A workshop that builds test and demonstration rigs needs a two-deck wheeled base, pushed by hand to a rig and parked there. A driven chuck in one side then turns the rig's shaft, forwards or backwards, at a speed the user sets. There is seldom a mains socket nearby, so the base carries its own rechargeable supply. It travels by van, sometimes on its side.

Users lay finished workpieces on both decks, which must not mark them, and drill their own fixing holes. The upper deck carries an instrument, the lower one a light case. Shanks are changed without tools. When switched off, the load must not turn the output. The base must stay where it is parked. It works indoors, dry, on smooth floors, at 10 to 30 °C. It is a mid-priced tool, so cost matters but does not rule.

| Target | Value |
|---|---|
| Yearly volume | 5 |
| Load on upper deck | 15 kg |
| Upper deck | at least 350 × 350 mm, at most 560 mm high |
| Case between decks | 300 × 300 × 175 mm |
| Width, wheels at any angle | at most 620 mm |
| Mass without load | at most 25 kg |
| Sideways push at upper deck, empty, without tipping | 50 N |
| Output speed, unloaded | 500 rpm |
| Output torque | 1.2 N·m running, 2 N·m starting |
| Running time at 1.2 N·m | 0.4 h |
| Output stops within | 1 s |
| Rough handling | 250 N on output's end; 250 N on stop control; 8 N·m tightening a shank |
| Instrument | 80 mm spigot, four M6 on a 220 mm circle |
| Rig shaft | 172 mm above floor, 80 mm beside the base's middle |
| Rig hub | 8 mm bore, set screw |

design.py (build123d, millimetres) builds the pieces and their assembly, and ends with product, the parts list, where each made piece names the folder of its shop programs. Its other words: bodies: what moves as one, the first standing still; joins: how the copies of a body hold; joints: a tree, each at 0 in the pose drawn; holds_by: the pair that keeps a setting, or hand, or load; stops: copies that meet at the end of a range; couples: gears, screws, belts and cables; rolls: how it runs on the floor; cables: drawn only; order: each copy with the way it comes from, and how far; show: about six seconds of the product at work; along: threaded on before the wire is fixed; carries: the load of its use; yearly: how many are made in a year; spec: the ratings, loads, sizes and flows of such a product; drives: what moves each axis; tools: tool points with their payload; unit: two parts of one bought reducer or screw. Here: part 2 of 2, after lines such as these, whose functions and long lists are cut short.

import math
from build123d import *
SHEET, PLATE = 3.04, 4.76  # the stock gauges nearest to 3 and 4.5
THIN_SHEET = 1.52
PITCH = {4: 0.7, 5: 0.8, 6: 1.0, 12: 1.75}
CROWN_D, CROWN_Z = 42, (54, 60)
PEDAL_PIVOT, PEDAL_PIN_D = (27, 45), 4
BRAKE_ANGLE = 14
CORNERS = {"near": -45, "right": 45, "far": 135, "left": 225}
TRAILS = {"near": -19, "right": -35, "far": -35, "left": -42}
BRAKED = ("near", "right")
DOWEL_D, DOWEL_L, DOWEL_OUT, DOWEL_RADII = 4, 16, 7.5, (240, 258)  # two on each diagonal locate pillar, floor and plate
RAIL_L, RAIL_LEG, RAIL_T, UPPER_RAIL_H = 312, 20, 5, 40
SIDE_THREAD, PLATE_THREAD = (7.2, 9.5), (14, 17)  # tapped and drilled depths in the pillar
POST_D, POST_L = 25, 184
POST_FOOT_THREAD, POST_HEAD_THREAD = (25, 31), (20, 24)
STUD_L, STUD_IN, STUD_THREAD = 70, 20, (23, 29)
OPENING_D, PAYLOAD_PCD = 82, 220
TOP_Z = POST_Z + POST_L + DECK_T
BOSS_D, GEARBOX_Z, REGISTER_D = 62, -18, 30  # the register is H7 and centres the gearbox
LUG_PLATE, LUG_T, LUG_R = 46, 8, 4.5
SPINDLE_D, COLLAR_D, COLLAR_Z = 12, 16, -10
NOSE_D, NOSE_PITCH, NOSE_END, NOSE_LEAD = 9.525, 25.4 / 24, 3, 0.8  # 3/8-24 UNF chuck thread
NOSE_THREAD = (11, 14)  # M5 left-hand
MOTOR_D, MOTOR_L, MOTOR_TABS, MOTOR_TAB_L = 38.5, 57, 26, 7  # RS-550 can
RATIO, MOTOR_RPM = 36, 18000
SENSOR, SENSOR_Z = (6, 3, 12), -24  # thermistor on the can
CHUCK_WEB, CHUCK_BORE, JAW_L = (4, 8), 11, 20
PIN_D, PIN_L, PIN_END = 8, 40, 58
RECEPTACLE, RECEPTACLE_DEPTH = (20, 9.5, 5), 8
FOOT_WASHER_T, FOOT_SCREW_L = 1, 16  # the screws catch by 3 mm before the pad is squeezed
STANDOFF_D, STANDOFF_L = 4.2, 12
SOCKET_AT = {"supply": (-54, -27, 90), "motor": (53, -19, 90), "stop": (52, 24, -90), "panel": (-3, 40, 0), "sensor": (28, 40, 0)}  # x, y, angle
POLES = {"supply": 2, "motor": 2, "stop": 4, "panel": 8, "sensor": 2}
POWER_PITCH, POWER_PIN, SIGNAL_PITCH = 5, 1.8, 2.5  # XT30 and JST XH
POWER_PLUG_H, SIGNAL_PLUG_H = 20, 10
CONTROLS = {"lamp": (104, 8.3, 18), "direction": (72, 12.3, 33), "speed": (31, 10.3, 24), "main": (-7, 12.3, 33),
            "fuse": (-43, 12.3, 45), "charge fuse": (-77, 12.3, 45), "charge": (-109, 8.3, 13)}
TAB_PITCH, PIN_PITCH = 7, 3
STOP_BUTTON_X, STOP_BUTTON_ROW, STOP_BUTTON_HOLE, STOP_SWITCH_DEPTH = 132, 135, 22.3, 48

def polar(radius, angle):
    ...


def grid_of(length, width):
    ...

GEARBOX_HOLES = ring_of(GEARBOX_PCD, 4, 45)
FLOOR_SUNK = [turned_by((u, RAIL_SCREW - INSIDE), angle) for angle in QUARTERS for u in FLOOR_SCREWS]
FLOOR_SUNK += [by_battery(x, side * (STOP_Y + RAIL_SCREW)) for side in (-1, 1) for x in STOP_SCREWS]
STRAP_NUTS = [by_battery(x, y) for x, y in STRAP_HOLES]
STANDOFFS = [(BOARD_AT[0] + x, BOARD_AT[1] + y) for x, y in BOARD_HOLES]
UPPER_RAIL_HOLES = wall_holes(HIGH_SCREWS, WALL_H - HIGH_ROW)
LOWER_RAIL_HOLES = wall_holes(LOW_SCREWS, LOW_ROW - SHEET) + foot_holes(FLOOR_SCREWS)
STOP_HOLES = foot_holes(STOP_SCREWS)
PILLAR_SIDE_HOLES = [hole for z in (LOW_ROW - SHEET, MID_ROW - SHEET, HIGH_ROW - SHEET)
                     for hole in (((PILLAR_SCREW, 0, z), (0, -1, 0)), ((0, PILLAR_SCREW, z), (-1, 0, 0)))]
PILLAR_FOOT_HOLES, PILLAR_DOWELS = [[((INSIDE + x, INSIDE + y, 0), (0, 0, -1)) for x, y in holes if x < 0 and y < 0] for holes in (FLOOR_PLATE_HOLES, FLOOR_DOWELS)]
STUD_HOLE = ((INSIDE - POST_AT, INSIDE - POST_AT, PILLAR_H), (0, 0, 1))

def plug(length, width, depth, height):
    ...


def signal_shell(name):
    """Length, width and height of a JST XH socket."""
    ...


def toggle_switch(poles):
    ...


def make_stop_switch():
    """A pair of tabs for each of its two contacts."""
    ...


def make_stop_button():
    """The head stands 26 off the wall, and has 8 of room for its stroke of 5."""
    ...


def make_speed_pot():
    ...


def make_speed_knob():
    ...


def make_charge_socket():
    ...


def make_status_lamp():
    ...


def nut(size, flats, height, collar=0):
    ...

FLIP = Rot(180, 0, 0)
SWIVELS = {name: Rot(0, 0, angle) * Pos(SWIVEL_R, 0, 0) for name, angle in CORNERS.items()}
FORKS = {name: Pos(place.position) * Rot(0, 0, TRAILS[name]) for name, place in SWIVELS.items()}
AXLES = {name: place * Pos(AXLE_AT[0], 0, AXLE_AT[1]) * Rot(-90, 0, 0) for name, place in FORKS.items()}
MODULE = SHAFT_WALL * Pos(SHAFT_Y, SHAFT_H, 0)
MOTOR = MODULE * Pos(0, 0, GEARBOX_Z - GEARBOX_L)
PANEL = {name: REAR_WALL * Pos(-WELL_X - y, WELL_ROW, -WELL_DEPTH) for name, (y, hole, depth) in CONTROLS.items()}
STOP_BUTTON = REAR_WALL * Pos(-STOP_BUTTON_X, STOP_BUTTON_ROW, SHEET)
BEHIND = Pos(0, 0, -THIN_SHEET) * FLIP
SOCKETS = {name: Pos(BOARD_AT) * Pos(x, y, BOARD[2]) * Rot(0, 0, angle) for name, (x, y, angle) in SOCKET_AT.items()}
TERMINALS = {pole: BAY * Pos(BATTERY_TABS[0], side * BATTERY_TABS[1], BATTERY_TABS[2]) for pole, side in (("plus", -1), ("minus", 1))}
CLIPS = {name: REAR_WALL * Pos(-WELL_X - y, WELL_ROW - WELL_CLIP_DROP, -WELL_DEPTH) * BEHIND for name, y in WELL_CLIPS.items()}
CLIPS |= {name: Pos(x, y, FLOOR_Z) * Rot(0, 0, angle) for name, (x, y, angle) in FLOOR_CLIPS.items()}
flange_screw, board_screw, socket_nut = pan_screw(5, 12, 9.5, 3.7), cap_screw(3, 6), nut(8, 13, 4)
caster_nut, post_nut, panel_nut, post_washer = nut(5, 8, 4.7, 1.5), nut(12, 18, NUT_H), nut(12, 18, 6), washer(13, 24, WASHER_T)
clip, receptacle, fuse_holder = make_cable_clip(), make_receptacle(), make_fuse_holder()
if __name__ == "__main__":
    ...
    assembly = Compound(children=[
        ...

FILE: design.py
        SOCKETS["sensor"] * plug(*signal_shell("sensor"), SIGNAL_PLUG_H),  # Sensor plug-1
        STOP_BUTTON * make_stop_switch(),  # Stop switch-1
        STOP_BUTTON * make_stop_button(),  # Stop button-1
        STOP_BUTTON * Pos(0, 0, -SHEET) * FLIP * nut(22, 27, 6),  # Stop nut-1
        PANEL["direction"] * toggle_switch(3),  # Direction switch-1
        PANEL["main"] * toggle_switch(2),  # Main switch-1
        *[PANEL[name] * panel_nut for name in ("direction", "main")],  # Panel nut
        PANEL["fuse"] * fuse_holder,  # Main fuse-1
        PANEL["charge fuse"] * fuse_holder,  # Charge fuse-1
        *[PANEL[name] * BEHIND * panel_nut for name in ("fuse", "charge fuse")],  # Panel nut
        PANEL["speed"] * make_speed_pot(),  # Speed pot-1
        PANEL["speed"] * nut(10, 16, 5),  # Pot nut-1
        PANEL["speed"] * make_speed_knob(),  # Speed knob-1
        PANEL["charge"] * make_charge_socket(),  # Charge socket-1
        PANEL["lamp"] * make_status_lamp(),  # Status lamp-1
        *[PANEL[name] * BEHIND * socket_nut for name in ("charge", "lamp")],  # Socket nut
        *[place * clip for place in CLIPS.values()],  # Cable clip
    ])

# ---------------------------------------------------------------- product

CASTER = "swivel caster 50 mm, PA6 wheel, plate 68 x 50, height 65, 40 kg, two of four with a pedal that locks wheel and swivel"
GEARMOTOR = ("cordless-drill gearmotor: RS-550 brushed motor 12 V 70 W and planetary gearbox 36:1 with slip clutch, automatic spindle lock "
             "and 3/8-24 spindle on two ball bearings, 500 rpm, 1.2 Nm at 8 A")
CHUCK = "keyless drill chuck 1 to 10 mm, 3/8-24 UNF"
STOP_SWITCH = "emergency stop switch 22 mm, latching, 2 NC, direct opening, gold contacts, 24 V 3 A"
SPEED_POT = "potentiometer 10k linear 0.5 W with knob"
ALUMINIUM, DARK_STEEL, ZINC = "aluminium", "blackened steel", "zinc steel"
UP, DOWN, OUT, BACK, NEAR, FAR = [0, 0, 1], [0, 0, -1], [1, 0, 0], [-1, 0, 0], [0, -1, 0], [0, 1, 0]
OUTWARD = [NEAR, OUT, FAR, BACK]


def thread(size, start, end, male=False, pitch=None):
    return {"male": male, "d": size, "pitch": pitch or PITCH[size], "from": list(start), "to": list(end)}


def tapped(size, holes, depth):
    return [thread(size, at, Vector(at) - Vector(way) * depth) for at, way in holes]


def upright(places, z):
    return [((x, y, z), (0, 0, 1)) for x, y in places]


def made(name, material, finish, **more):
    return {name: {"folder": name.lower().replace(" ", "_"), "material": material, "finish": finish, **more}}


def bought(name, finish, material, grams, **more):
    return {"bought": name, "finish": finish, "material": material, "grams": grams, **more}


def copies(name, last, first=1):
    return [f"{name}-{k}" for k in range(first, last + 1)]


def batch(name, k, size):
    """The k-th set, counted from 0, of so many copies."""
    return copies(name, (k + 1) * size, k * size + 1)


def put(names, way, travel):
    return {"put": [names] if isinstance(names, str) else names, "from": way, "travel": travel}


def point(place, *at):
    return list((place * Pos(*at)).position)


def way_of(place, *along):
    return list((place * Pos(*along)).position - place.position)


def tab(name, k, count, pitch=TAB_PITCH):
    """The end of a control's k-th terminal, counted toward the chuck's end."""
    return point(PANEL[name], ((count - 1) / 2 - k) * pitch, 0, -CONTROLS[name][2])


def contact(name, k):
    """Where a lead enters a plug."""
    pitch, height = (POWER_PITCH, POWER_PLUG_H) if name in ("supply", "motor") else (SIGNAL_PITCH, SIGNAL_PLUG_H)
    return point(SOCKETS[name], (k - (POLES[name] - 1) / 2) * pitch, 0, height)


def shifted(at, x=0, y=0, z=0):
    return [at[0] + x, at[1] + y, at[2] + z]


def lead(d, colour, *course):
    return {"d": d, "finish": f"{colour} plastic", "through": [["frame", at, way] for at, way in course]}


def link(start, end, rise):
    """A loop of red lead between two terminals behind the well."""
    middle = [(start[0] + end[0]) / 2, min(start[1], end[1]) - 20, start[2] + rise]
    return lead(POWER_LEAD, "red", (start, NEAR), (middle, OUT if end[0] > start[0] else BACK), (end, FAR))


POWER_LEAD, SIGNAL_LEAD = 2.8, 1.4  # 1.5 and 0.25 mm2
BATTERY_PLUS, BATTERY_MINUS = [point(place, RECEPTACLE_DEPTH - RECEPTACLE[0], 0, 0) for place in TERMINALS.values()]
STOP_TABS = [point(STOP_BUTTON, x, y, -STOP_SWITCH_DEPTH) for y, x in grid_of(TAB_PITCH, TAB_PITCH)]
PANEL_TABS = [(tab(name, k, count, pitch), colour) for name, count, pitch, colour in
              (("speed", 3, TAB_PITCH, "blue"), ("direction", 3, TAB_PITCH, "white"), ("lamp", 2, PIN_PITCH, "green")) for k in range(count)]
PLUGS = [name.capitalize() for name in SOCKET_AT]
GEARMOTOR_PARTS = ["Gearbox case-1", "Gearbox output-1", "Motor case-1", "Motor rotor-1"]
TOGGLE_THREAD = thread(12, (0, 0, 12 - THIN_SHEET), (0, 0, -THIN_SHEET), True, 1)
FUSE_THREAD = thread(12, (0, 0, 0), (0, 0, -14), True, 1)

product = {
    "name": "Two-deck wheeled base with a driven chuck",
    "yearly": 5,
    "pieces": {
        **made("Top deck", "HDPE", "white plastic"),
        **made("Lower deck", "HDPE", "white plastic"),
        **made("Post", "aluminium 6061-T6", "black paint",
               threads=[thread(12, (0, 0, 0), (0, 0, POST_FOOT_THREAD[0])), *tapped(6, upright([(0, 0)], POST_L), POST_HEAD_THREAD[0])]),
        **made("Deck sleeve", "stainless steel 303", "stainless steel"),
        **made("Side wall", "aluminium 5052-H32", ALUMINIUM),
        **made("Shaft wall", "aluminium 5052-H32", ALUMINIUM),
        **made("Hatch wall", "aluminium 5052-H32", ALUMINIUM),
        **made("Hatch cover", "aluminium 5052-H32", ALUMINIUM),
        **made("Rear wall", "aluminium 5052-H32", ALUMINIUM),
        **made("Control well", "aluminium 5052-H32", ALUMINIUM),
        **made("Floor plate", "aluminium 5052-H32", ALUMINIUM),
        **made("Corner strip", "aluminium 6063-T6", ALUMINIUM),
        **made("Upper rail", "aluminium 6063-T6", ALUMINIUM, threads=tapped(4, UPPER_RAIL_HOLES, RAIL_T)),
        **made("Lower rail", "aluminium 6063-T6", ALUMINIUM, threads=tapped(4, LOWER_RAIL_HOLES, RAIL_T)),
        **made("Corner pillar", "aluminium 6061-T6", ALUMINIUM,
               threads=tapped(12, [STUD_HOLE], STUD_THREAD[0]) + tapped(5, PILLAR_FOOT_HOLES, PLATE_THREAD[0]) + tapped(4, PILLAR_SIDE_HOLES, SIDE_THREAD[0])),
        **made("Caster plate", "aluminium 6061-T6", ALUMINIUM),
        **made("Motor flange", "aluminium 6061-T6", ALUMINIUM),
        **made("Drive pin", "stainless steel 303", "stainless steel"),
        **made("Battery stop", "aluminium 6063-T6", ALUMINIUM, threads=tapped(4, STOP_HOLES, RAIL_T)),
        **made("Battery strap", "aluminium 5052-H32", ALUMINIUM),
        **made("Battery pad", "foam", "black foam"),
        **made("Driver board", "FR4", "green plastic"),
        "Caster top": bought(CASTER, "brass", "steel", 65),  # the finish is yellow-passivated zinc
        "Caster fork": bought(CASTER, ZINC, "steel", 55),
        "Caster axle": bought(CASTER, ZINC, "steel", 14),
        "Caster wheel": bought(CASTER, "#e8e4d8 plastic", "PA6", 32),
        "Brake pedal": bought(CASTER, ZINC, "steel", 14),
        "Pedal cap": bought(CASTER, "black plastic", "PP", 3),
        "Gearbox case": bought(GEARMOTOR, "steel", "steel", 250, threads=tapped(4, upright(GEARBOX_HOLES, 0), LUG_T)),
        "Gearbox output": bought(GEARMOTOR, "steel", "steel", 90,
                                 threads=[thread(NOSE_D, (0, 0, NOSE_END - GEARBOX_Z), (0, 0, COLLAR_Z - GEARBOX_Z), True, NOSE_PITCH),
                                          *tapped(5, upright([(0, 0)], NOSE_END - GEARBOX_Z), NOSE_THREAD[0])]),
        "Motor case": bought(GEARMOTOR, ZINC, "steel", 160),
        "Motor rotor": bought(GEARMOTOR, "copper", "steel", 90),
        "Chuck body": bought(CHUCK, "steel", "steel", 150, threads=[thread(NOSE_D, (0, 0, COLLAR_Z), (0, 0, CHUCK_WEB[0]), pitch=NOSE_PITCH)]),
        "Chuck sleeve": bought(CHUCK, "#1763b0 plastic", "PA6-GF30", 22),
        "Chuck screw": bought("chuck lock screw M5 x 14, left-hand", DARK_STEEL, "steel", 4, threads=[thread(5, (0, 0, 0), (0, 0, -14), True)]),
        "Thermistor": bought("NTC thermistor 10k B3950, flat surface probe, to 150 C", "black plastic", "PPS-GF40", 1),
        "Battery": bought("sealed lead-acid battery 12 V 7 Ah, tabs 6.3", "#2a2a2c plastic", "ABS", 2100),
        "Receptacle": bought("insulated crimp receptacle 6.3 x 0.8, to 4 mm2, 20 A", "yellow plastic", "PA6", 1.5),
        "Supply socket": bought("XT30 board socket, male, 2 poles, 15 A", "yellow plastic", "PA6", 1),
        "Supply plug": bought("XT30 plug, female, 2 poles, 15 A", "yellow plastic", "PA6", 1),
        "Motor socket": bought("XT30 board socket, female, 2 poles, 15 A", "yellow plastic", "PA6", 1),
        "Motor plug": bought("XT30 plug, male, 2 poles, 15 A", "yellow plastic", "PA6", 1),
        "Stop socket": bought("JST XH board socket, 4 poles, 3 A", "white plastic", "PA6", 0.5),
        "Stop plug": bought("JST XH plug, 4 poles, 3 A", "white plastic", "PA6", 0.5),
        "Panel socket": bought("JST XH board socket, 8 poles, 3 A", "white plastic", "PA6", 0.9),
        "Panel plug": bought("JST XH plug, 8 poles, 3 A", "white plastic", "PA6", 0.9),
        "Sensor socket": bought("JST XH board socket, 2 poles, 3 A", "white plastic", "PA6", 0.3),
        "Sensor plug": bought("JST XH plug, 2 poles, 3 A", "white plastic", "PA6", 0.3),
        "Stop switch": bought(STOP_SWITCH, "yellow plastic", "PA6", 25, threads=[thread(22, (0, 0, 0), (0, 0, -18), True, 1.5)]),
        "Stop button": bought(STOP_SWITCH, "red plastic", "PA6", 12),
        "Stop nut": bought("panel nut M22 x 1.5", "black plastic", "PA6", 2, threads=[thread(22, (0, 0, 0), (0, 0, 6), pitch=1.5)]),
        "Direction switch": bought("toggle switch on-off-on, gold contacts, 12 V 1 A", "chrome", "brass", 22, threads=[TOGGLE_THREAD]),
        "Main switch": bought("toggle switch on-off 12 V 20 A", "chrome", "brass", 20, threads=[TOGGLE_THREAD]),
        "Main fuse": bought("panel fuse holder with 15 A slow fuse 6.3 x 32", "black plastic", "bakelite", 12, threads=[FUSE_THREAD]),
        "Charge fuse": bought("panel fuse holder with 3 A fuse 6.3 x 32", "black plastic", "bakelite", 12, threads=[FUSE_THREAD]),
        "Speed pot": bought(SPEED_POT, ZINC, "steel", 20, threads=[thread(10, (0, 0, 6), (0, 0, -THIN_SHEET), True, 0.75)]),
        "Speed knob": bought(SPEED_POT, "black plastic", "ABS", 5),
        "Charge socket": {"bought": "JACK 5.5x2.1"},
        "Status lamp": bought("panel indicator M8 x 1 with a green LED, 2 V 10 mA", "green plastic", "PC", 2, threads=[thread(8, (0, 0, 0), (0, 0, -12), True, 1)]),
        "Cable clip": bought("self-adhesive cable clip 13 x 13", "white plastic", "PA6", 1),
        "Panel nut": {"bought": "ISO4035 M12x1"},
        "Pot nut": {"bought": "ISO4035 M10x0.75"},
        "Socket nut": {"bought": "ISO4035 M8x1"},
        "Wall screw": {"bought": "ISO10642 M4x8", "finish": DARK_STEEL},
        "Cover screw": {"bought": "ISO10642 M4x8", "finish": DARK_STEEL},
        "Well screw": {"bought": "ISO10642 M4x8", "finish": DARK_STEEL},
        "Floor screw": {"bought": "ISO10642 M4x8", "finish": DARK_STEEL},
        "Corner screw": {"bought": "ISO10642 M4x12", "finish": DARK_STEEL},
        "Plate screw": {"bought": "ISO10642 M5x20", "finish": DARK_STEEL},
        "Deck screw": {"bought": "ISO10642 M6x35", "finish": DARK_STEEL},
        "Flange screw": {"bought": "ISO7045 M5x12", "finish": DARK_STEEL},
        "Board screw": {"bought": "ISO4762 M3x6"},
        "Caster screw": {"bought": "ISO4762 M5x14", "finish": ZINC},
        "Foot screw": {"bought": f"ISO4762 M5x{FOOT_SCREW_L}"},
        "Gearbox screw": {"bought": "ISO4762 M4x20"},
        "Dowel": {"bought": f"ISO2338 {DOWEL_D}x{DOWEL_L}"},
        "Caster nut": {"bought": "ISO7040 M5", "finish": ZINC},
        "Post nut": {"bought": "ISO4032 M12", "finish": ZINC},
        "Post washer": {"bought": "ISO7089 M12", "finish": ZINC},
        "Foot washer": {"bought": "ISO7089 M5"},
        "Stud": {"bought": f"ROD M12x{STUD_L}"},  # class 8.8
        "Floor nut": {"bought": "CLINCH M5"},
        "Cover nut": {"bought": "CLINCH M4"},
        "Well nut": {"bought": "CLINCH M4"},
        "Standoff": {"bought": f"STANDOFF M3x{STANDOFF_L}"},
    },
    "bodies": {
        "frame": ["Floor plate-1"],
        **{f"{name} fork": [f"Caster fork-{k}", f"Caster axle-{k}"] for k, name in enumerate(CORNERS, 1)},
        **{f"{name} wheel": [f"Caster wheel-{k}"] for k, name in enumerate(CORNERS, 1)},
        **{f"{name} pedal": [f"Brake pedal-{k}", f"Pedal cap-{k}"] for k, name in enumerate(BRAKED, 1)},
        "spindle": ["Gearbox output-1", "Chuck body-1", "Chuck sleeve-1", "Chuck screw-1", "Drive pin-1"],
        "rotor": ["Motor rotor-1"],
    },
    # The studs, and all screws but the casters' and the hatch cover's, go in with medium threadlocker, which no join names
    "joins": [
        *[[name, "Floor plate-1", "press"] for name in copies("Floor nut", len(STRAP_NUTS)) + copies("Standoff", len(STANDOFFS))],
        *[[name, "Hatch wall-1", "press"] for name in copies("Cover nut", 4)],
        *[[name, "Control well-1", "press"] for name in copies("Well nut", 6)],
        *[[name, f"Corner pillar-{k + 1}", "press"] for k in range(4) for name in batch("Dowel", k, 2)],
        ["Chuck body-1", "Drive pin-1", "clamp"],  # three jaws on a cone, drawn as one with the body
        ["Battery pad-1", "Battery strap-1", "glue"],
        *[[name, "Control well-1", "glue"] for name in copies("Cable clip", 2)],
        *[[name, "Floor plate-1", "glue"] for name in copies("Cable clip", 4, 3)],
        ["Thermistor-1", "Motor case-1", "glue"],  # heat-conducting epoxy
        *[[f"{kind} socket-1", "Driver board-1", "solder"] for kind in PLUGS],
        # Plugs and receptacles hold by their sprung contacts and pull off by hand
        *[[f"{kind} plug-1", f"{kind} socket-1", "press"] for kind in PLUGS],
        *[[name, "Battery-1", "press"] for name in copies("Receptacle", 2)],
    ],
    "joints": [
        *[{"name": f"{name} swivel", "type": "hinge", "on": "frame", "moves": f"{name} fork", "at": point(place, 0, 0, CROWN_Z[1]), "axis": UP}
          for name, place in SWIVELS.items()],
        *[{"name": f"{name} wheel", "type": "hinge", "on": f"{name} fork", "moves": f"{name} wheel", "at": point(place, 0, 0, 0), "axis": way_of(place, 0, 0, 1)}
          for name, place in AXLES.items()],
        # The caster's own over-centre spring holds the pedal up or down; neither it nor the catch that locks the swivel is drawn
        *[{"name": f"{name} brake", "type": "hinge", "on": f"{name} fork", "moves": f"{name} pedal", "at": point(FORKS[name], PEDAL_PIVOT[0], 0, PEDAL_PIVOT[1]),
           "axis": way_of(FORKS[name], 0, 1, 0), "range": [0, BRAKE_ANGLE], "holds_by": [f"Brake pedal-{k}", f"Caster fork-{k}"]} for k, name in enumerate(BRAKED, 1)],
        {"name": "spindle", "type": "hinge", "on": "frame", "moves": "spindle", "at": point(MODULE, 0, 0, GEARBOX_Z), "axis": OUT},
        {"name": "rotor", "type": "hinge", "on": "frame", "moves": "rotor", "at": point(MOTOR, 0, 0, 0), "axis": OUT},
    ],
    "stops": [{"joint": f"{name} brake", "at": at, "between": [f"Brake pedal-{k}", f"{other}-{k}"]}
              for k, name in enumerate(BRAKED, 1) for at, other in ((0, "Caster fork"), (BRAKE_ANGLE, "Caster wheel"))],
    "couples": [{"follows": "rotor", "drive": "spindle", "ratio": RATIO, "between": ["Motor rotor-1", "Gearbox output-1"], "unit": True}],
    # 6.2 mN m/A, 1.2 A idle, gears 80%: 1.2 N m at 8 A, 2.5 N m at the controller's 15 A limit
    # The motor cools by its own fan: it holds 1.2 N m for good from half speed up, and 0.5 N m near standstill
    # The clutch is set to 3.5 N m and takes up the rotor's 10 J in a jam
    # The lock's rollers wedge whenever the chuck drives the gearbox: one hand tightens the chuck, and no load can turn the spindle or overrun it
    # There is no holding brake; a stop brakes the motor through a resistor, in 0.3 s and less than one turn of the chuck
    "drives": [{"joint": "spindle", "by": ["Motor case-1", "Motor rotor-1"], "rated": 1.2, "peak": 2.5, "speed": MOTOR_RPM / RATIO * 6, "brake": False}],
    "tools": [{"on": "Top deck-1", "at": [0, 0, TOP_Z], "payload_kg": 15}],
    "carries": [{"on": ["Top deck-1"], "newtons": 150}],
    "rolls": {"along": [*polar(1, TRAILS["far"]), 0], "wheels": [[f"{name} wheel", f"Caster wheel-{k}"] for k, name in enumerate(CORNERS, 1)]},
    # Rails
    #   12 V battery: 8 A, 15 A peak, through the main fuse and the main switch to J1
    #   charge socket: an outside charger of 2 A at most, through the charge fuse and the main fuse
    #   12 V motor rail: from J1 through the soft-start switch Q1 (50 A) to the bridge Q4 to Q7 (50 A, 7 mOhm) and its gate drivers U3 and U4
    #   12 V control, behind the board's 500 mA fuse: the coil of K1, 33 mA, the status lamp, 7 mA, and the 5 V regulator U1, 15 mA
    #   under 10.5 V, or after 15 idle minutes, the board shuts down to 0.1 mA until the main switch is turned off and on
    # Loads and inputs
    #   motor: Q4 to Q7 through relay K1 (16 A), J2, two 1.5 mm2 leads; at rest K1 lays the motor on the brake resistor
    #   stop button: J3, four leads; without the controller, one contact drops K1 and the other inhibits the bridge; the controller reads both
    #   speed knob: controller U2, J4.1 to J4.3; direction switch: U2, J4.4 to J4.6; status lamp: Q8, J4.7 and J4.8
    #   motor thermistor: U2, J6, two leads
    "cables": [
        lead(POWER_LEAD, "red", (BATTERY_PLUS, FAR), (tab("fuse", 0, 2), FAR)),
        link(tab("fuse", 1, 2), tab("main", 0, 2), 12),
        lead(POWER_LEAD, "red", (tab("main", 1, 2), NEAR), (shifted(tab("main", 1, 2), 0, -16, -14), DOWN), (shifted(tab("main", 1, 2), -20, -4, -28), [-1, 1, 0]),
             (point(CLIPS["supply"], 0, -2, 6), BACK), (shifted(contact("supply", 1), 14, 30, 36), [-1, -2, -1]), (contact("supply", 1), DOWN)),
        lead(POWER_LEAD, "black", (BATTERY_MINUS, FAR), (shifted(BATTERY_MINUS, -30, 30, -20), BACK), (shifted(contact("supply", 0), 22, -4, 34), [-2, 0, -1]),
             (contact("supply", 0), DOWN)),
        link(tab("fuse", 1, 2), tab("charge fuse", 1, 2), 16),
        link(tab("charge fuse", 0, 2), tab("charge", 1, 2, PIN_PITCH), -8),
        lead(POWER_LEAD, "black", (tab("charge", 0, 2, PIN_PITCH), NEAR), (shifted(tab("charge", 0, 2, PIN_PITCH), 0, -40, 6), NEAR),
             (shifted(BATTERY_MINUS, -36, 36, 20), OUT), (BATTERY_MINUS, NEAR)),
        *[lead(POWER_LEAD, colour, (point(MOTOR, side * MOTOR_TABS / 2, 0, -MOTOR_L - MOTOR_TAB_L), BACK), (point(CLIPS["motor"], 0, 2 * side, 4), FAR),
               (shifted(contact("motor", k), 22, -16, 22), [-1, 1, 0]), (contact("motor", k), DOWN))
          for k, side, colour in ((0, 1, "red"), (1, -1, "black"))],
        *[lead(SIGNAL_LEAD, "brown", (point(MOTOR, side, MOTOR_D / 2 + SENSOR[1] / 2, SENSOR_Z), BACK), (point(MOTOR, 30 + side, 20, -MOTOR_L - 14), [-1, 2, -1]),
               (point(CLIPS["motor"], 0, side, 8), FAR), (shifted(contact("sensor", k), 28, -28, 28), [-1, 1, 0]), (contact("sensor", k), DOWN))
          for k, side in enumerate((1, -1))],
        *[lead(SIGNAL_LEAD, "yellow", (at, NEAR), (shifted(at, -14 + 2 * k, -16, -26), DOWN), (point(CLIPS["stop"], 0, 3 - 2 * k, 6), BACK),
               (shifted(contact("stop", k), 16, 0, 14), BACK), (contact("stop", k), DOWN)) for k, at in enumerate(STOP_TABS)],
        *[lead(SIGNAL_LEAD, colour, (at, NEAR), (shifted(at, -2, -10, -10), DOWN), (point(CLIPS["controls"], 0, 3 - 2 * (k % 4), 8.5 - 4 * (k // 4)), BACK),
               (shifted(contact("panel", k), 16, 0, 30 - k), [-2, 0, -1]), (contact("panel", k), DOWN))
          for k, (at, colour) in enumerate(PANEL_TABS)],
    ],
    "order": [
        {"put": ["Floor plate-1"]},
        put(copies("Floor nut", len(STRAP_NUTS)) + copies("Standoff", len(STANDOFFS)), DOWN, 20),
        put(copies("Lower rail", 4) + copies("Battery stop", 2), UP, 30),
        put(copies("Floor screw", len(FLOOR_SUNK)), DOWN, 15),
        *[step for k in range(4) for step in (
            {"group": f"pillar {k + 1}", "steps": [{"put": [f"Corner pillar-{k + 1}"]}, put(batch("Dowel", k, 2), DOWN, 15)]},
            put(f"@pillar {k + 1}", UP, 30),
            put(f"Caster plate-{k + 1}", DOWN, 20),
            put(batch("Plate screw", k, 2), DOWN, 25))],
        *[step for k, place in enumerate(SWIVELS.values(), 1) for step in (
            put([f"Caster {part}-{k}" for part in ("top", "fork", "axle", "wheel")] + ([f"Brake pedal-{k}", f"Pedal cap-{k}"] if k <= len(BRAKED) else []), DOWN, 20),
            put(batch("Caster nut", k - 1, 4)[0::2], way_of(place, 0, -1, 0), 20),
            put(batch("Caster nut", k - 1, 4)[1::2], way_of(place, 0, 1, 0), 20),
            put(batch("Caster screw", k - 1, 4), UP, 20))],
        {"group": "board", "steps": [{"put": ["Driver board-1"]}, put([f"{kind} socket-1" for kind in PLUGS], UP, 15)]},
        put("@board", UP, 30),
        put(copies("Board screw", len(STANDOFFS)), UP, 15),
        put(copies("Cable clip", 4, 3), UP, 15),
        {"group": "module", "steps": [
            {"put": ["Motor flange-1"]},
            put(GEARMOTOR_PARTS, BACK, 30),
            put(copies("Gearbox screw", 4), OUT, 25),
            put("Thermistor-1", UP, 15)]},
        {"group": "controls", "steps": [
            {"put": ["Control well-1"]},
            put(copies("Well nut", 6), NEAR, 25),
            put(["Main fuse-1", "Charge fuse-1", "Charge socket-1", "Status lamp-1"], FAR, 70),
            put(["Direction switch-1", "Main switch-1"], NEAR, 35),
            put(["Speed pot-1"], NEAR, 30),
            put([*copies("Panel nut", 4, 3), *copies("Socket nut", 2)], NEAR, 50),
            put([*copies("Panel nut", 2), "Pot nut-1"], FAR, 30),
            put("Speed knob-1", FAR, 20),
            put(copies("Cable clip", 2), NEAR, 15)]},
        # Each wall gets its upper rail and its fittings on the bench, then stands on the caster plates against the pillars
        *[step for k, (name, fittings) in enumerate((
            ("Side wall", []),
            ("Shaft wall", []),
            ("Rear wall", [put("@controls", NEAR, 20), put(copies("Well screw", 6), FAR, 15),
                           put(["Stop switch-1", "Stop button-1"], FAR, 70), put("Stop nut-1", NEAR, 50)]),
            ("Hatch wall", [put(copies("Cover nut", 4), OUT, 10)]))) for step in (
            {"group": name.lower(), "steps": [{"put": [f"Upper rail-{k + 1}"]}, put(f"{name}-1", OUTWARD[k], 15), put(batch("Wall screw", k, 5)[:3], OUTWARD[k], 15), *fittings]},
            put(f"@{name.lower()}", UP, 220),
            put(batch("Wall screw", k, 5)[3:], OUTWARD[k], 15))],
        put(copies("Corner strip", 4), UP, 210),
        *[put(batch("Corner screw", k, 6), way, 20) for k, way in enumerate(OUTWARD)],
        {"put": ["@module"], "path": [[-30, 0, 0], [0, 0, 220]]},
        put(copies("Flange screw", 6), OUT, 20),
        put(["Chuck body-1", "Chuck sleeve-1"], OUT, 25),
        put("Chuck screw-1", OUT, 55),
        put("Drive pin-1", OUT, 35),
        # The battery goes in through the hatch, the way it is changed
        {"put": ["Battery-1"], "path": [[0, 0, 32], [-180, 0, 0]]},
        {"group": "strap", "steps": [{"put": ["Battery strap-1"]}, put("Battery pad-1", DOWN, 120)]},
        put("@strap", UP, 200),
        put(copies("Foot washer", 2), UP, 10),
        put(copies("Foot screw", 2), UP, 20),
        put([f"{kind} plug-1" for kind in PLUGS[:2]], UP, 200),
        {"put": [f"{kind} plug-1" for kind in PLUGS[2:]], "path": [[0, 0, 30], [0, -60, 0], [0, 0, 170]]},
        put(copies("Receptacle", 2), FAR, 12),
        put("Hatch cover-1", BACK, 15),
        put(copies("Cover screw", 4), BACK, 15),
        # The lower deck is the lid: it drops over the four studs with 2.5 mm of play, and nothing on it enters the box
        put(copies("Stud", 4), UP, 30),
        put("Lower deck-1", UP, 60),
        put(copies("Deck sleeve", 4), UP, 60),
        put(copies("Post washer", 4), UP, 40),
        put(copies("Post nut", 4), UP, 40),
        put(copies("Post", 4), UP, 30),
        put("Top deck-1", UP, 30),
        put(copies("Deck screw", 4), UP, 40),
    ],
    "show": [
        {"move": {"roll": -300}, "seconds": 1.5},
        {"move": {f"{name} swivel": 180 for name in CORNERS}, "seconds": 1},
        {"move": {"roll": 0}, "seconds": 1.5},
        {"move": {f"{name} brake": BRAKE_ANGLE for name in BRAKED}, "seconds": 0.5},
        {"move": {"spindle": 1440}, "seconds": 2, "steady": True},
    ],
    "spec": {"grams": 18000, "size": [None, 503, 503], "volts": 12, "watts": 96, "run_hours": 0.4,
             # A hand tightens the chuck with 8 N m, and may lean on the pin and strike the stop button
             "loads": [{"joint": "spindle", "newton_metres": 8}, {"on": "Drive pin-1", "newtons": 250, "way": DOWN, "at": point(MODULE, 0, 0, PIN_END)},
                       {"on": "Stop button-1", "newtons": 250, "way": NEAR}],
             "mates": [["Top deck-1", f"PCD {PAYLOAD_PCD}"]]},
}
